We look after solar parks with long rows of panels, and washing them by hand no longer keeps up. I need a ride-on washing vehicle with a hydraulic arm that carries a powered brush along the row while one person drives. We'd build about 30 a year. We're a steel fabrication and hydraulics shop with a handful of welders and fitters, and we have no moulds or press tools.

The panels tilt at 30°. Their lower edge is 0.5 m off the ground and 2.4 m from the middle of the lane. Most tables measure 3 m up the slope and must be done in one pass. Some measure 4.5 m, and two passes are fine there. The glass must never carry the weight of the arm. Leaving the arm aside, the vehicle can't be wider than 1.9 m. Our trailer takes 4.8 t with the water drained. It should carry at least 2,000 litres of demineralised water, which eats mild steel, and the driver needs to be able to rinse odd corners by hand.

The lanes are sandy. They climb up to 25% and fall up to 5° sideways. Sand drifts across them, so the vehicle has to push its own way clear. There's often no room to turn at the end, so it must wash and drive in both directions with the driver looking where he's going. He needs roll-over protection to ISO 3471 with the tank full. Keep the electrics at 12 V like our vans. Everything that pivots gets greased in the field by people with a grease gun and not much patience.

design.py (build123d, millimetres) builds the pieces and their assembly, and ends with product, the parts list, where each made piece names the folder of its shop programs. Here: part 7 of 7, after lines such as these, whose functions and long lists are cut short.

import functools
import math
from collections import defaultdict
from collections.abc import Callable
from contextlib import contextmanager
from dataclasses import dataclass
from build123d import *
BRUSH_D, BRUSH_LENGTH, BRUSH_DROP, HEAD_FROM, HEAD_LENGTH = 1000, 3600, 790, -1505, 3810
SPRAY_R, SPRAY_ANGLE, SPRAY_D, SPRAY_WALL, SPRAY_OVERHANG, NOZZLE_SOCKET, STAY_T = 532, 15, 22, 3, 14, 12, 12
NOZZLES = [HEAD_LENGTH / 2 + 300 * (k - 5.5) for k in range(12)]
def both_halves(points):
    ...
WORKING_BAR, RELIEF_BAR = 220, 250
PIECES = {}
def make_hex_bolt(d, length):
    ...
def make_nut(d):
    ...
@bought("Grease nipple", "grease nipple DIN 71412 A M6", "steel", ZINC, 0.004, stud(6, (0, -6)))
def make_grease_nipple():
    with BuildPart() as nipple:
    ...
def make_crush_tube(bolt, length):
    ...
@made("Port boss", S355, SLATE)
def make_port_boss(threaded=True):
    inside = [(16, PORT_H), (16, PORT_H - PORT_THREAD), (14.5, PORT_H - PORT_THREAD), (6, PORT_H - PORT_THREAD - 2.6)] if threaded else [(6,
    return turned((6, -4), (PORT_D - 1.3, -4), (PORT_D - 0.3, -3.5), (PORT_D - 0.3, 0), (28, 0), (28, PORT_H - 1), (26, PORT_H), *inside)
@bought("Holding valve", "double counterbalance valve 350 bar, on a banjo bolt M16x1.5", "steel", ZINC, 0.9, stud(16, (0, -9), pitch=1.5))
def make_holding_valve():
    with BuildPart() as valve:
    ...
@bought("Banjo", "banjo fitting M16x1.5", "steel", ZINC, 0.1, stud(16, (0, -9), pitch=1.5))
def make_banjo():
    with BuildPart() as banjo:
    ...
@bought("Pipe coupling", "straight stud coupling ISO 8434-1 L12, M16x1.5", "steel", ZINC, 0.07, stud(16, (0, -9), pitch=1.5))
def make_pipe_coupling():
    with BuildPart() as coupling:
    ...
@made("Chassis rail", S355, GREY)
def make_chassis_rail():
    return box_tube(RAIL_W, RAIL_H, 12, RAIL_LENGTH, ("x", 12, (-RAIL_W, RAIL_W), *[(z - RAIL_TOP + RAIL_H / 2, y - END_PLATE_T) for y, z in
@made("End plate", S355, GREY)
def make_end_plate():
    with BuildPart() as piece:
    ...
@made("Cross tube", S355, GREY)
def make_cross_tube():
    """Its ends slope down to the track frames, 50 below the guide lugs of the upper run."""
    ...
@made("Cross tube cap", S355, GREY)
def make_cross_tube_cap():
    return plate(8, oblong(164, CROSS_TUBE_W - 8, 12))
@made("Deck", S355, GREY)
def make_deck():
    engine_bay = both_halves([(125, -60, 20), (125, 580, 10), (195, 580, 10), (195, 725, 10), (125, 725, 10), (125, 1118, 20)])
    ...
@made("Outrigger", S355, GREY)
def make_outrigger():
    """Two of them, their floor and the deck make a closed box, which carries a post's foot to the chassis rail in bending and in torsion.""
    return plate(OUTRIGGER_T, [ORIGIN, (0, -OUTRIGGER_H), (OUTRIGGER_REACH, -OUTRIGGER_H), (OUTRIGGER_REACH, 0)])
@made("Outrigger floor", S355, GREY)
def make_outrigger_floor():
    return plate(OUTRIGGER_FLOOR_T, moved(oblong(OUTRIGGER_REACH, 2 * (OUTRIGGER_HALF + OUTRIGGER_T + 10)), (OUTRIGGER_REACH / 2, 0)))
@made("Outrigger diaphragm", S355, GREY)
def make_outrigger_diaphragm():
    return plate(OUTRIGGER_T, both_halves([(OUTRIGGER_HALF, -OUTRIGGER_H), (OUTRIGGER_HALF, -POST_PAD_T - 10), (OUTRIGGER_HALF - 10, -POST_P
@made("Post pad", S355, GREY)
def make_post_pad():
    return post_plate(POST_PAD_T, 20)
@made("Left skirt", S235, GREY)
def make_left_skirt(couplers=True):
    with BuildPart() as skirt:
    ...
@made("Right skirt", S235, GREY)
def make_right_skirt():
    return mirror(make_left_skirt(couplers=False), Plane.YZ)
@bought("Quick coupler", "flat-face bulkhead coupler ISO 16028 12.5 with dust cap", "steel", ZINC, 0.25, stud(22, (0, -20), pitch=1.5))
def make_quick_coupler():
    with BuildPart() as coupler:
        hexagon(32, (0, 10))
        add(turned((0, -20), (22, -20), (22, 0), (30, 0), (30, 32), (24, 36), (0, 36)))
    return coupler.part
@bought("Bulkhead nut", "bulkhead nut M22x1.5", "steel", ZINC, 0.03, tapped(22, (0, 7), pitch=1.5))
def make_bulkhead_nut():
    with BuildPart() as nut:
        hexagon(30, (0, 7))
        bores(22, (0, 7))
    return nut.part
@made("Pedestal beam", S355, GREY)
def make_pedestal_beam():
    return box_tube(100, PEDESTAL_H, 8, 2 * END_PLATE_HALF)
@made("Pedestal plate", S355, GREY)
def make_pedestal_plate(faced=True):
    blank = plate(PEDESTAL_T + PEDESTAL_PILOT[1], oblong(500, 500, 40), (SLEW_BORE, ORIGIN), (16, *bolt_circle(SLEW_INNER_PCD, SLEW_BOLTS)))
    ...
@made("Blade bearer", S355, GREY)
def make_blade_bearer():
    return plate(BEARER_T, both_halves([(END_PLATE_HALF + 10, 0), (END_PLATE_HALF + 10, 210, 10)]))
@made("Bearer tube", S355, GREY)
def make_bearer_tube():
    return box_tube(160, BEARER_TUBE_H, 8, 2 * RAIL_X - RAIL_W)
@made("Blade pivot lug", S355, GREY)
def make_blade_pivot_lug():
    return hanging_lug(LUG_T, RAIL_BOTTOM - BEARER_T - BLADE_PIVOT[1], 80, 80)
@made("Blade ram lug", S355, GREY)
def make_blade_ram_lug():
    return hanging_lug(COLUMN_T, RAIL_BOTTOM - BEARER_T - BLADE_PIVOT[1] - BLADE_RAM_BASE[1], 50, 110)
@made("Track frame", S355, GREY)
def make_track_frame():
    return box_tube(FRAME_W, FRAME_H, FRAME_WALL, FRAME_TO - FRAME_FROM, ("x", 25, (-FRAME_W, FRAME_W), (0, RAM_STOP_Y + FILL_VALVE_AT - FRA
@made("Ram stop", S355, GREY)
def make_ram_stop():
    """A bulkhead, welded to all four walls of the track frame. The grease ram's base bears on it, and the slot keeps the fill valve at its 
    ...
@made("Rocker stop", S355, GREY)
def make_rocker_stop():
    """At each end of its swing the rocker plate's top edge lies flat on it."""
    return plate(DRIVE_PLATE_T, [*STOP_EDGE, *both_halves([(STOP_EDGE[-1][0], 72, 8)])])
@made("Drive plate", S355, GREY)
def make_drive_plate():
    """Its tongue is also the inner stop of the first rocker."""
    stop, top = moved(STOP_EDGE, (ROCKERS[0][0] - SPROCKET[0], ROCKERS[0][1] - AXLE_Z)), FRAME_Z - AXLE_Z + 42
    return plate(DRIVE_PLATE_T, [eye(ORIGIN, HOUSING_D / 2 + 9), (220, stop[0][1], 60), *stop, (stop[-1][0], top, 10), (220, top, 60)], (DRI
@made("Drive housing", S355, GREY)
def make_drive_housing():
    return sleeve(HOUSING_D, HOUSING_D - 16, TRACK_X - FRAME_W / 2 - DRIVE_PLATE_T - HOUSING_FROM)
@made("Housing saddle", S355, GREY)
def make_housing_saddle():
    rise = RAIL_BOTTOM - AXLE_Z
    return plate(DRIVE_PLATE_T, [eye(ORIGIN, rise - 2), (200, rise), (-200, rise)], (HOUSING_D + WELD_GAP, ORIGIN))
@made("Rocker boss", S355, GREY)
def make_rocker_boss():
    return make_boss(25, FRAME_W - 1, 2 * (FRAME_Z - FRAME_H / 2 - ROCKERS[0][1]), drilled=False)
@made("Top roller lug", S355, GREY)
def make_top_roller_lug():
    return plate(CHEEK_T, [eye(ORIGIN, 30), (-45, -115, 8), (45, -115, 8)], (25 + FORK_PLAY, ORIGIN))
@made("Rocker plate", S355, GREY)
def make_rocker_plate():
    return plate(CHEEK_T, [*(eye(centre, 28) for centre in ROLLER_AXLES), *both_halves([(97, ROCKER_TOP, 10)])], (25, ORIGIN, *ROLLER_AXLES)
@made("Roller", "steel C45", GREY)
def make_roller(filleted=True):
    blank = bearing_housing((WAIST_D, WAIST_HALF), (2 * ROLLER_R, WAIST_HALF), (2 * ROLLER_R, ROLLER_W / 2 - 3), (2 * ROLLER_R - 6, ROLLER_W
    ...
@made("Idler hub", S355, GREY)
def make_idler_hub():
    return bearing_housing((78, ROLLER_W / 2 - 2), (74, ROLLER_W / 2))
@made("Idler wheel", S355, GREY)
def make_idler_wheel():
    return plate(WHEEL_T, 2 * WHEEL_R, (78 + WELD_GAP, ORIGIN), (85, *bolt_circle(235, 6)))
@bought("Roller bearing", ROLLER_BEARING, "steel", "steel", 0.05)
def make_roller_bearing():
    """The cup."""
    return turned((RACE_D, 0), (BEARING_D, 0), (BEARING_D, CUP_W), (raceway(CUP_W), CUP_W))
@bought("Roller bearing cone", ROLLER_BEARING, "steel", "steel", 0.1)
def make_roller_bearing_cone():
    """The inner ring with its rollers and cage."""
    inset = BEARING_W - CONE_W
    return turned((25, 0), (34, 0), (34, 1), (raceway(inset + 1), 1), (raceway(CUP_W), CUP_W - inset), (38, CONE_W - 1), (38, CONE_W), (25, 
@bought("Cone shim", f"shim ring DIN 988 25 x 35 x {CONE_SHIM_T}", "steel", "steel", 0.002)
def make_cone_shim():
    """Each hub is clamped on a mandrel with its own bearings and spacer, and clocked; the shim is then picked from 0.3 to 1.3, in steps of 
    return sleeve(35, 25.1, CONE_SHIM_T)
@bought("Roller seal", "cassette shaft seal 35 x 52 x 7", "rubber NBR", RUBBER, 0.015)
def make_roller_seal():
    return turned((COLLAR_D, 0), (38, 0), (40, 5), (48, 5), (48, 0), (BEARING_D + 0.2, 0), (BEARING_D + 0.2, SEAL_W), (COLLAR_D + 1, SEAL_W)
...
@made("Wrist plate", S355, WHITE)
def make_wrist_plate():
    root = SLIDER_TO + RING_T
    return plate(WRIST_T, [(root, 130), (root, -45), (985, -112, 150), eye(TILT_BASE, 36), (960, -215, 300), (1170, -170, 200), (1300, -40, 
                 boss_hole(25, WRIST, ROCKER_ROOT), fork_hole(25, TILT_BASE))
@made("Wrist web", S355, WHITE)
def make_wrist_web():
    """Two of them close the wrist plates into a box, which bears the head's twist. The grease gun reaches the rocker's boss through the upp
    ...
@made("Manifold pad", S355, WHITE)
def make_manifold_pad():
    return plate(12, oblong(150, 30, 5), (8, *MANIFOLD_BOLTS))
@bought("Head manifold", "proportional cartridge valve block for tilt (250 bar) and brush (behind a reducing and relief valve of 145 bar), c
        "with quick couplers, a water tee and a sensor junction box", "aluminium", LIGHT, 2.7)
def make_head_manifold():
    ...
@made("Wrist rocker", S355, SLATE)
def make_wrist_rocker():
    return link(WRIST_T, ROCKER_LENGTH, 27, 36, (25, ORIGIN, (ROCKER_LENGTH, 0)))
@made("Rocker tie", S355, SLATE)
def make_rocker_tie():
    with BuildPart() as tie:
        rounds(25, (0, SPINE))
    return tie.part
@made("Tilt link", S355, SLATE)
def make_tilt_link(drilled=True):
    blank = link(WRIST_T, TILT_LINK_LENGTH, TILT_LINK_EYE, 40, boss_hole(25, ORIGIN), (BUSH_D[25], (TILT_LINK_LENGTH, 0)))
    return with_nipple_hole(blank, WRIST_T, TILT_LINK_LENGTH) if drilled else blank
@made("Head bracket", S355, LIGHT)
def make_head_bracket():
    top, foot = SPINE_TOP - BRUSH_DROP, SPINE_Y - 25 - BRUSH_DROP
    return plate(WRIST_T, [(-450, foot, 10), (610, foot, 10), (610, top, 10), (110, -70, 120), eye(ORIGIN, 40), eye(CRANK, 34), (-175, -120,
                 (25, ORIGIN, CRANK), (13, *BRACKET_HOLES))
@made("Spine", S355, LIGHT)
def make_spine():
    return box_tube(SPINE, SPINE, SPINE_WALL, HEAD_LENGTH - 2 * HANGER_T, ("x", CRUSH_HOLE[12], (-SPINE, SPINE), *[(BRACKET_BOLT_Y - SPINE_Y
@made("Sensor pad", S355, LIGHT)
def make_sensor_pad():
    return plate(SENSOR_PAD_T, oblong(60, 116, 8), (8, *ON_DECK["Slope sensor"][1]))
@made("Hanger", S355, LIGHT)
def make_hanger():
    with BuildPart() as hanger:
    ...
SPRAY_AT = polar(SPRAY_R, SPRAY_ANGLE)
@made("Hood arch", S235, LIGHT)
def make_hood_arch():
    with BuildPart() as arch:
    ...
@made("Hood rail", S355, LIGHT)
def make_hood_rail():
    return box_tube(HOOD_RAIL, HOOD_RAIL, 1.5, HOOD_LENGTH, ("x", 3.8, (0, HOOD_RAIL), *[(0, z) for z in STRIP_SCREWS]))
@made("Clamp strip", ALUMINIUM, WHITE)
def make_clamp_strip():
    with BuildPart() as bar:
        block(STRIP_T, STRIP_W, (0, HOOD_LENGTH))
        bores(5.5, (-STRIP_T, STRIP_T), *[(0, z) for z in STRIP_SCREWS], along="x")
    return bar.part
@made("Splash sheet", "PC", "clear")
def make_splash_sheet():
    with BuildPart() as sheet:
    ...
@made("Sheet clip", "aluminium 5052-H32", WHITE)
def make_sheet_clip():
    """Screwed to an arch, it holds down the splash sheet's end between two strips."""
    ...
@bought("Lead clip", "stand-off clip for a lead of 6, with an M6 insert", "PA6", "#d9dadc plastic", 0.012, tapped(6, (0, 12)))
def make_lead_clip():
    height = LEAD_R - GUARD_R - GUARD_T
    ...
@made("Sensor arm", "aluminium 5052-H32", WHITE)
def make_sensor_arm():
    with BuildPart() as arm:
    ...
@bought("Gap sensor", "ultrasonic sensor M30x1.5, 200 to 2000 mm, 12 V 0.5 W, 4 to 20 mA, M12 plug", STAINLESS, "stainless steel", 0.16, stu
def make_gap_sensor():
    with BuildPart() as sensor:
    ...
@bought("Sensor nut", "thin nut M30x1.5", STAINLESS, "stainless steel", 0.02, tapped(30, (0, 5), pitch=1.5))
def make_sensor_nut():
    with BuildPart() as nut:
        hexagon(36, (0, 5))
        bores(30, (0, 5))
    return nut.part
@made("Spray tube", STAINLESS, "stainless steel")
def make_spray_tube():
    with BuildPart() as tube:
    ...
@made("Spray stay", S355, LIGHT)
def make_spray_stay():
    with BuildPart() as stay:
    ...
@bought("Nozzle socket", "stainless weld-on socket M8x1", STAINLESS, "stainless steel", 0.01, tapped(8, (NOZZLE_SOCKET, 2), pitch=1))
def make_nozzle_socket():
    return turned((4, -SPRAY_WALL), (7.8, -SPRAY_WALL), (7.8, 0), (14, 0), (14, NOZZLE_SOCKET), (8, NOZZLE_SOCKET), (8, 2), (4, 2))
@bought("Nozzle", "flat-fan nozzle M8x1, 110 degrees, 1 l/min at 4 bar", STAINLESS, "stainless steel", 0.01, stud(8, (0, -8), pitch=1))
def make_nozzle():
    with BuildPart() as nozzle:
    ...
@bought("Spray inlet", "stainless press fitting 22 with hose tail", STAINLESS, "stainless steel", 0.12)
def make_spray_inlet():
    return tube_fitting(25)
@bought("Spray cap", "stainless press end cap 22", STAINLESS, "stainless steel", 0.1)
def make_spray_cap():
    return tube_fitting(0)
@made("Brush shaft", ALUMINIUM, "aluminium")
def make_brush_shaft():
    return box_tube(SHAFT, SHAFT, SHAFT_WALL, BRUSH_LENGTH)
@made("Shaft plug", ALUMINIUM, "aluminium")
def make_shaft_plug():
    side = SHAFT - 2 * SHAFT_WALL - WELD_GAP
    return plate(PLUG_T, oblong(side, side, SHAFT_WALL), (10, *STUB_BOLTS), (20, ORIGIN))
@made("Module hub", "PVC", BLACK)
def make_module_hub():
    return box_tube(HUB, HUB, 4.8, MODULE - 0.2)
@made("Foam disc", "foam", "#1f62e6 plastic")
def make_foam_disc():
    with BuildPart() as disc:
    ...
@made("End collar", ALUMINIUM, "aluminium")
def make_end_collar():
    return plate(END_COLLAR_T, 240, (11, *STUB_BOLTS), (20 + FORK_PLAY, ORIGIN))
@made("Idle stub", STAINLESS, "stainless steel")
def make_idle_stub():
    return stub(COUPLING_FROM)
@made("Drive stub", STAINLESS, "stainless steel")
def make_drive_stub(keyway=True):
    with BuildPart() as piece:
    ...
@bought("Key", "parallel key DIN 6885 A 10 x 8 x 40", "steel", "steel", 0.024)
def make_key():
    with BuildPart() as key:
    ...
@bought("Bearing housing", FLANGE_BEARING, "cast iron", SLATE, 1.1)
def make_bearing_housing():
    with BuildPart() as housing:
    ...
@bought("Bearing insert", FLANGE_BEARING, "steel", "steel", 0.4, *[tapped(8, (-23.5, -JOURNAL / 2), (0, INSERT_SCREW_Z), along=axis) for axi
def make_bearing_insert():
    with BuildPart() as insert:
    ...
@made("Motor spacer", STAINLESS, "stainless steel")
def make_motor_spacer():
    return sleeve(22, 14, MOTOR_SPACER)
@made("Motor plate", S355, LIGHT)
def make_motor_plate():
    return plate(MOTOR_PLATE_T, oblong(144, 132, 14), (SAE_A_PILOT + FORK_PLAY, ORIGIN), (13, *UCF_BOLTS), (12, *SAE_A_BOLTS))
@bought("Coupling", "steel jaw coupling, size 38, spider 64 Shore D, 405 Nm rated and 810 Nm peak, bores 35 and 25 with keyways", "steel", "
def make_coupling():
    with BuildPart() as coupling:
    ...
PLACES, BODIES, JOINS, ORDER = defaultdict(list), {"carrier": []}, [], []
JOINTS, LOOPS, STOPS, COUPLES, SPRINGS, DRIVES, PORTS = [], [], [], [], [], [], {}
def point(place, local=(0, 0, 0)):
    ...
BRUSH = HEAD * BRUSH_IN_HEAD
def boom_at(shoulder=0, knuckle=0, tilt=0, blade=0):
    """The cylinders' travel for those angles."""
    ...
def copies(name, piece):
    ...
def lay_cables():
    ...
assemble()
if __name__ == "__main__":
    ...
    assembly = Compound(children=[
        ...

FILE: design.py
        *copies("Seat base end", make_seat_base_end()),  # Seat base end
        *copies("Swivel base", make_swivel_base()),  # Swivel base
        *copies("Swivel top", make_swivel_top()),  # Swivel top
        *copies("Seat carrier", make_seat_carrier()),  # Seat carrier
        *copies("Seat", make_seat()),  # Seat
        *copies("Joystick console", make_joystick_console()),  # Joystick console
        *copies("Lance button", make_lance_button()),  # Lance button
        *copies("Lower post", make_lower_post()),  # Lower post
        *copies("Post foot", make_post_foot()),  # Post foot
        *copies("Post gusset", make_post_gusset()),  # Post gusset
        *copies("Knee plate", make_knee_plate()),  # Knee plate
        *copies("Post tie", make_post_tie()),  # Post tie
        *copies("Hex bolt M20x60", make_hex_bolt(20, 60)),  # Hex bolt M20x60
        *copies("Hex bolt M16x100", make_hex_bolt(16, 100)),  # Hex bolt M16x100
        *copies("Nut M16", make_nut(16)),  # Nut M16
        *copies("Hose hook", make_hose_hook()),  # Hose hook
        *copies("Upper post", make_upper_post()),  # Upper post
        *copies("Crush tube 50", make_crush_tube(16, 50)),  # Crush tube 50
        *copies("Canopy crossbar", make_canopy_crossbar()),  # Canopy crossbar
        *copies("Grab handle", make_grab_handle()),  # Grab handle
        *copies("Canopy band", make_canopy_band()),  # Canopy band
        *copies("Canopy roof", make_canopy_roof()),  # Canopy roof
        *copies("Tank floor", make_tank_floor()),  # Tank floor
        *copies("Tank side", make_tank_side()),  # Tank side
        *copies("Tank baffle", make_tank_baffle()),  # Tank baffle
        *copies("Tank stiffener", make_tank_stiffener()),  # Tank stiffener
        *copies("Tank top", make_tank_top()),  # Tank top
        *copies("Tank rib", make_tank_rib()),  # Tank rib
        *copies("Side port", make_side_port()),  # Side port
        *copies("Tank foot", make_tank_foot()),  # Tank foot
        *copies("Outlet valve", make_outlet_valve()),  # Outlet valve
        *copies("Level gauge", make_level_gauge()),  # Level gauge
        *copies("Level sender", make_level_sender()),  # Level sender
        *copies("Hatch ring", make_hatch_ring()),  # Hatch ring
        *copies("Hatch", make_hatch()),  # Hatch
        *copies("Camera pad", make_camera_pad()),  # Camera pad
        *copies("Rear camera", make_rear_camera()),  # Rear camera
        *copies("Hex bolt M12x20", make_hex_bolt(12, 20)),  # Hex bolt M12x20
        *copies("Lance clip", make_lance_clip()),  # Lance clip
        *copies("Hand lance", make_hand_lance()),  # Hand lance
    ])

    product = {
        "name": "Tracked solar panel washer",
        "yearly": 30,

        "pieces": PIECES,
        "bodies": BODIES,
        "joins": JOINS,  # welds are MAG in steel, TIG in stainless steel and aluminium; screws without a self-locking nut, the tie rods and the glands get thread locker
        # Each range is the joint's own; the low ends of shoulder and knuckle serve the crane with its head off. The slew encoder, the boom's slope sensor and the arm's
        # reach sensor fix the wrist pin, and the head's own slope sensor its tilt. So the controller knows where both ends of the head are: it ends the slew's range, and stops
        # any move of slew, boom, telescope or tilt that would bring boom or head within 300 of canopy, station or tank. If one of these sensors falls silent, it drops K1.
        "joints": JOINTS,
        "stops": STOPS,
        "loops": LOOPS,
        "couples": COUPLES,
        "springs": SPRINGS,
        "drives": DRIVES,
        "tools": [{"on": "Spine-1", "at": point(BRUSH, (0, 0, HEAD_LENGTH / 2)), "payload_kg": 30}],  # the water on the foam and in the spray tubes, an estimate
        # Sideways, over the rollers' edge and with the tank empty, it tips at 18 degrees as it stands, 11 with the telescope 800 out and 6 at full reach; a full tank adds 5 to 10.
        # Reaching over the rear with a full tank it tips at 12, 7 and 5 degrees. So the controller works out the tipping angle from the head's place and the tank's level,
        # and stops each move that would bring it below 1.5 times the slope that the deck's sensor reads. Where the ground or the tank's level brings it there,
        # it drops Q16, which halts the tracks until the arm has restored it.
        "carries": [{"on": ["Seat-1"], "newtons": 1200}, {"on": ["Tank floor-1"], "newtons": 25000}],  # the deck's rated 2500 kg
        "digs": ["Cutting edge-1", "Mouldboard-1", "Blade rib-1", "Blade rib-2", "Blade arm-1", "Blade arm-2", "Blade beam-1"],
        # Rails: 12 V from the battery (105 Ah) and the alternator (60 A); the starter takes 250 A on 35 mm2, the fuse box 50 A on 10 mm2, each fused at the battery's pole.
        #   From the fuse box: controller 15 A, lamps 15 A on 1.5 mm2, engine loom (fuel solenoid, glow relay, senders) 10 A, pilot and reversing valves 7.5 A, dash 3 A.
        #   On the board: VRUN, 12 V and 12 A, through the stop relay, for the water pump's coil and for K1 (16 A); behind K1, VCOIL for the other fifteen coils; and behind F1 (3 A)
        #   12 V and 2.3 A, of which the two displays and the camera take 1.5, the gap sensors 0.17, the six CAN sensors 0.35, the joystick 0.15 and the 5 V logic 0.12.
        # Slew, lift, fold, telescope (Q1 to Q8, J3), blade, water pump and head supply (Q9 to Q12, J4): coils of 1.5 A, by the second gland's loom to the boom valve.
        # Tilt and brush (Q13 to Q15, J10), the four gap sensors (4 to 20 mA into J6), and CAN for the slope sensors of boom and head and the reach sensor (J6): twelve cores from the first gland
        #   through the union's slip ring, up the column and over the second reel to the head. F2 (5 A) fuses the head coils' common for the slip ring and its core.
        # CAN by a gland each: display (J5); level sender, deck slope sensor and slew encoder (J8); boom joystick (J9). The camera has its own lead to the display, with a branch that brings picture and 12 V to the rear display.
        #   Each of the four sockets with CAN has a TVS array (D22 to D25). Only J8 and J9 take the same plug, pin for pin.
        # Tracks: the left joystick's pilot lines work the pumps' servos; pilot pressure and the brakes' release hang on Q16 (J11), by the fuse box to the pilot valve.
        # Two-speed, reversing and the front couplers' section: switches on the consoles and relays in the fuse box, by cores of the looms drawn
        # The stop buttons on dash and right console lie in series and drop the stop relay (J2): coils, pilot pressure and fuel go off, the track brakes close and the holding valves
        #   lock the boom. The fan runs on the engine's belt. The fuel sender's lead runs by the fuse box to the gauge.
        # The supervisor (U4) reads all sixteen outputs back. If one is low unbidden, by a shorted switch or a chafed core, or the two controllers disagree, either drops K1 within 30 ms:
        #   crane, blade, brush and tracks stop, and stay so until the outputs test clear.
        # The seat switch works the seat relay (J12), which drops K1 alone, one second after the seat is left; the engine runs on. Water then flows only if the lance button on the left
        #   console has been pressed, with the pump's selector turned to the lance. K1 closes again with the seat taken and the boom joystick at rest.
        "cables": lay_cables(),
        "order": ORDER,
        "show": [
            {"move": {**boom_at(shoulder=10, knuckle=8, tilt=-18, blade=-15), "slew": 20}, "seconds": 1.2},
            {"move": {**boom_at(knuckle=30, tilt=-32, blade=-15), "telescope": 800, "slew": 0, "brush": 360}, "seconds": 1.5},
            {"move": {"brush": 1080, "left track": 120, "right track": 120}, "seconds": 1, "steady": True},
            {"move": {**boom_at(), "telescope": 0, "brush": 1800}, "seconds": 1.5},
            {"move": {"brush": 2880, "left track": 312, "right track": 312}, "seconds": 1.5, "steady": True},
        ],
        "spec": {
            "grams": 4200000,
            "volts": 12,
            "loads": [{"in": f"{name} barrel-1", "bar": RELIEF_BAR} for name in PORTS],
            "flows": [{"of": "water", "bar": 10, "in": point(BRUSH, (x, y, -40)), "out": point(BRUSH, (x, y - SPRAY_D / 2 - NOZZLE_SOCKET - 8, NOZZLES[0])), "bore": 1} for x, y in both_halves([SPRAY_AT])],
        },
    }
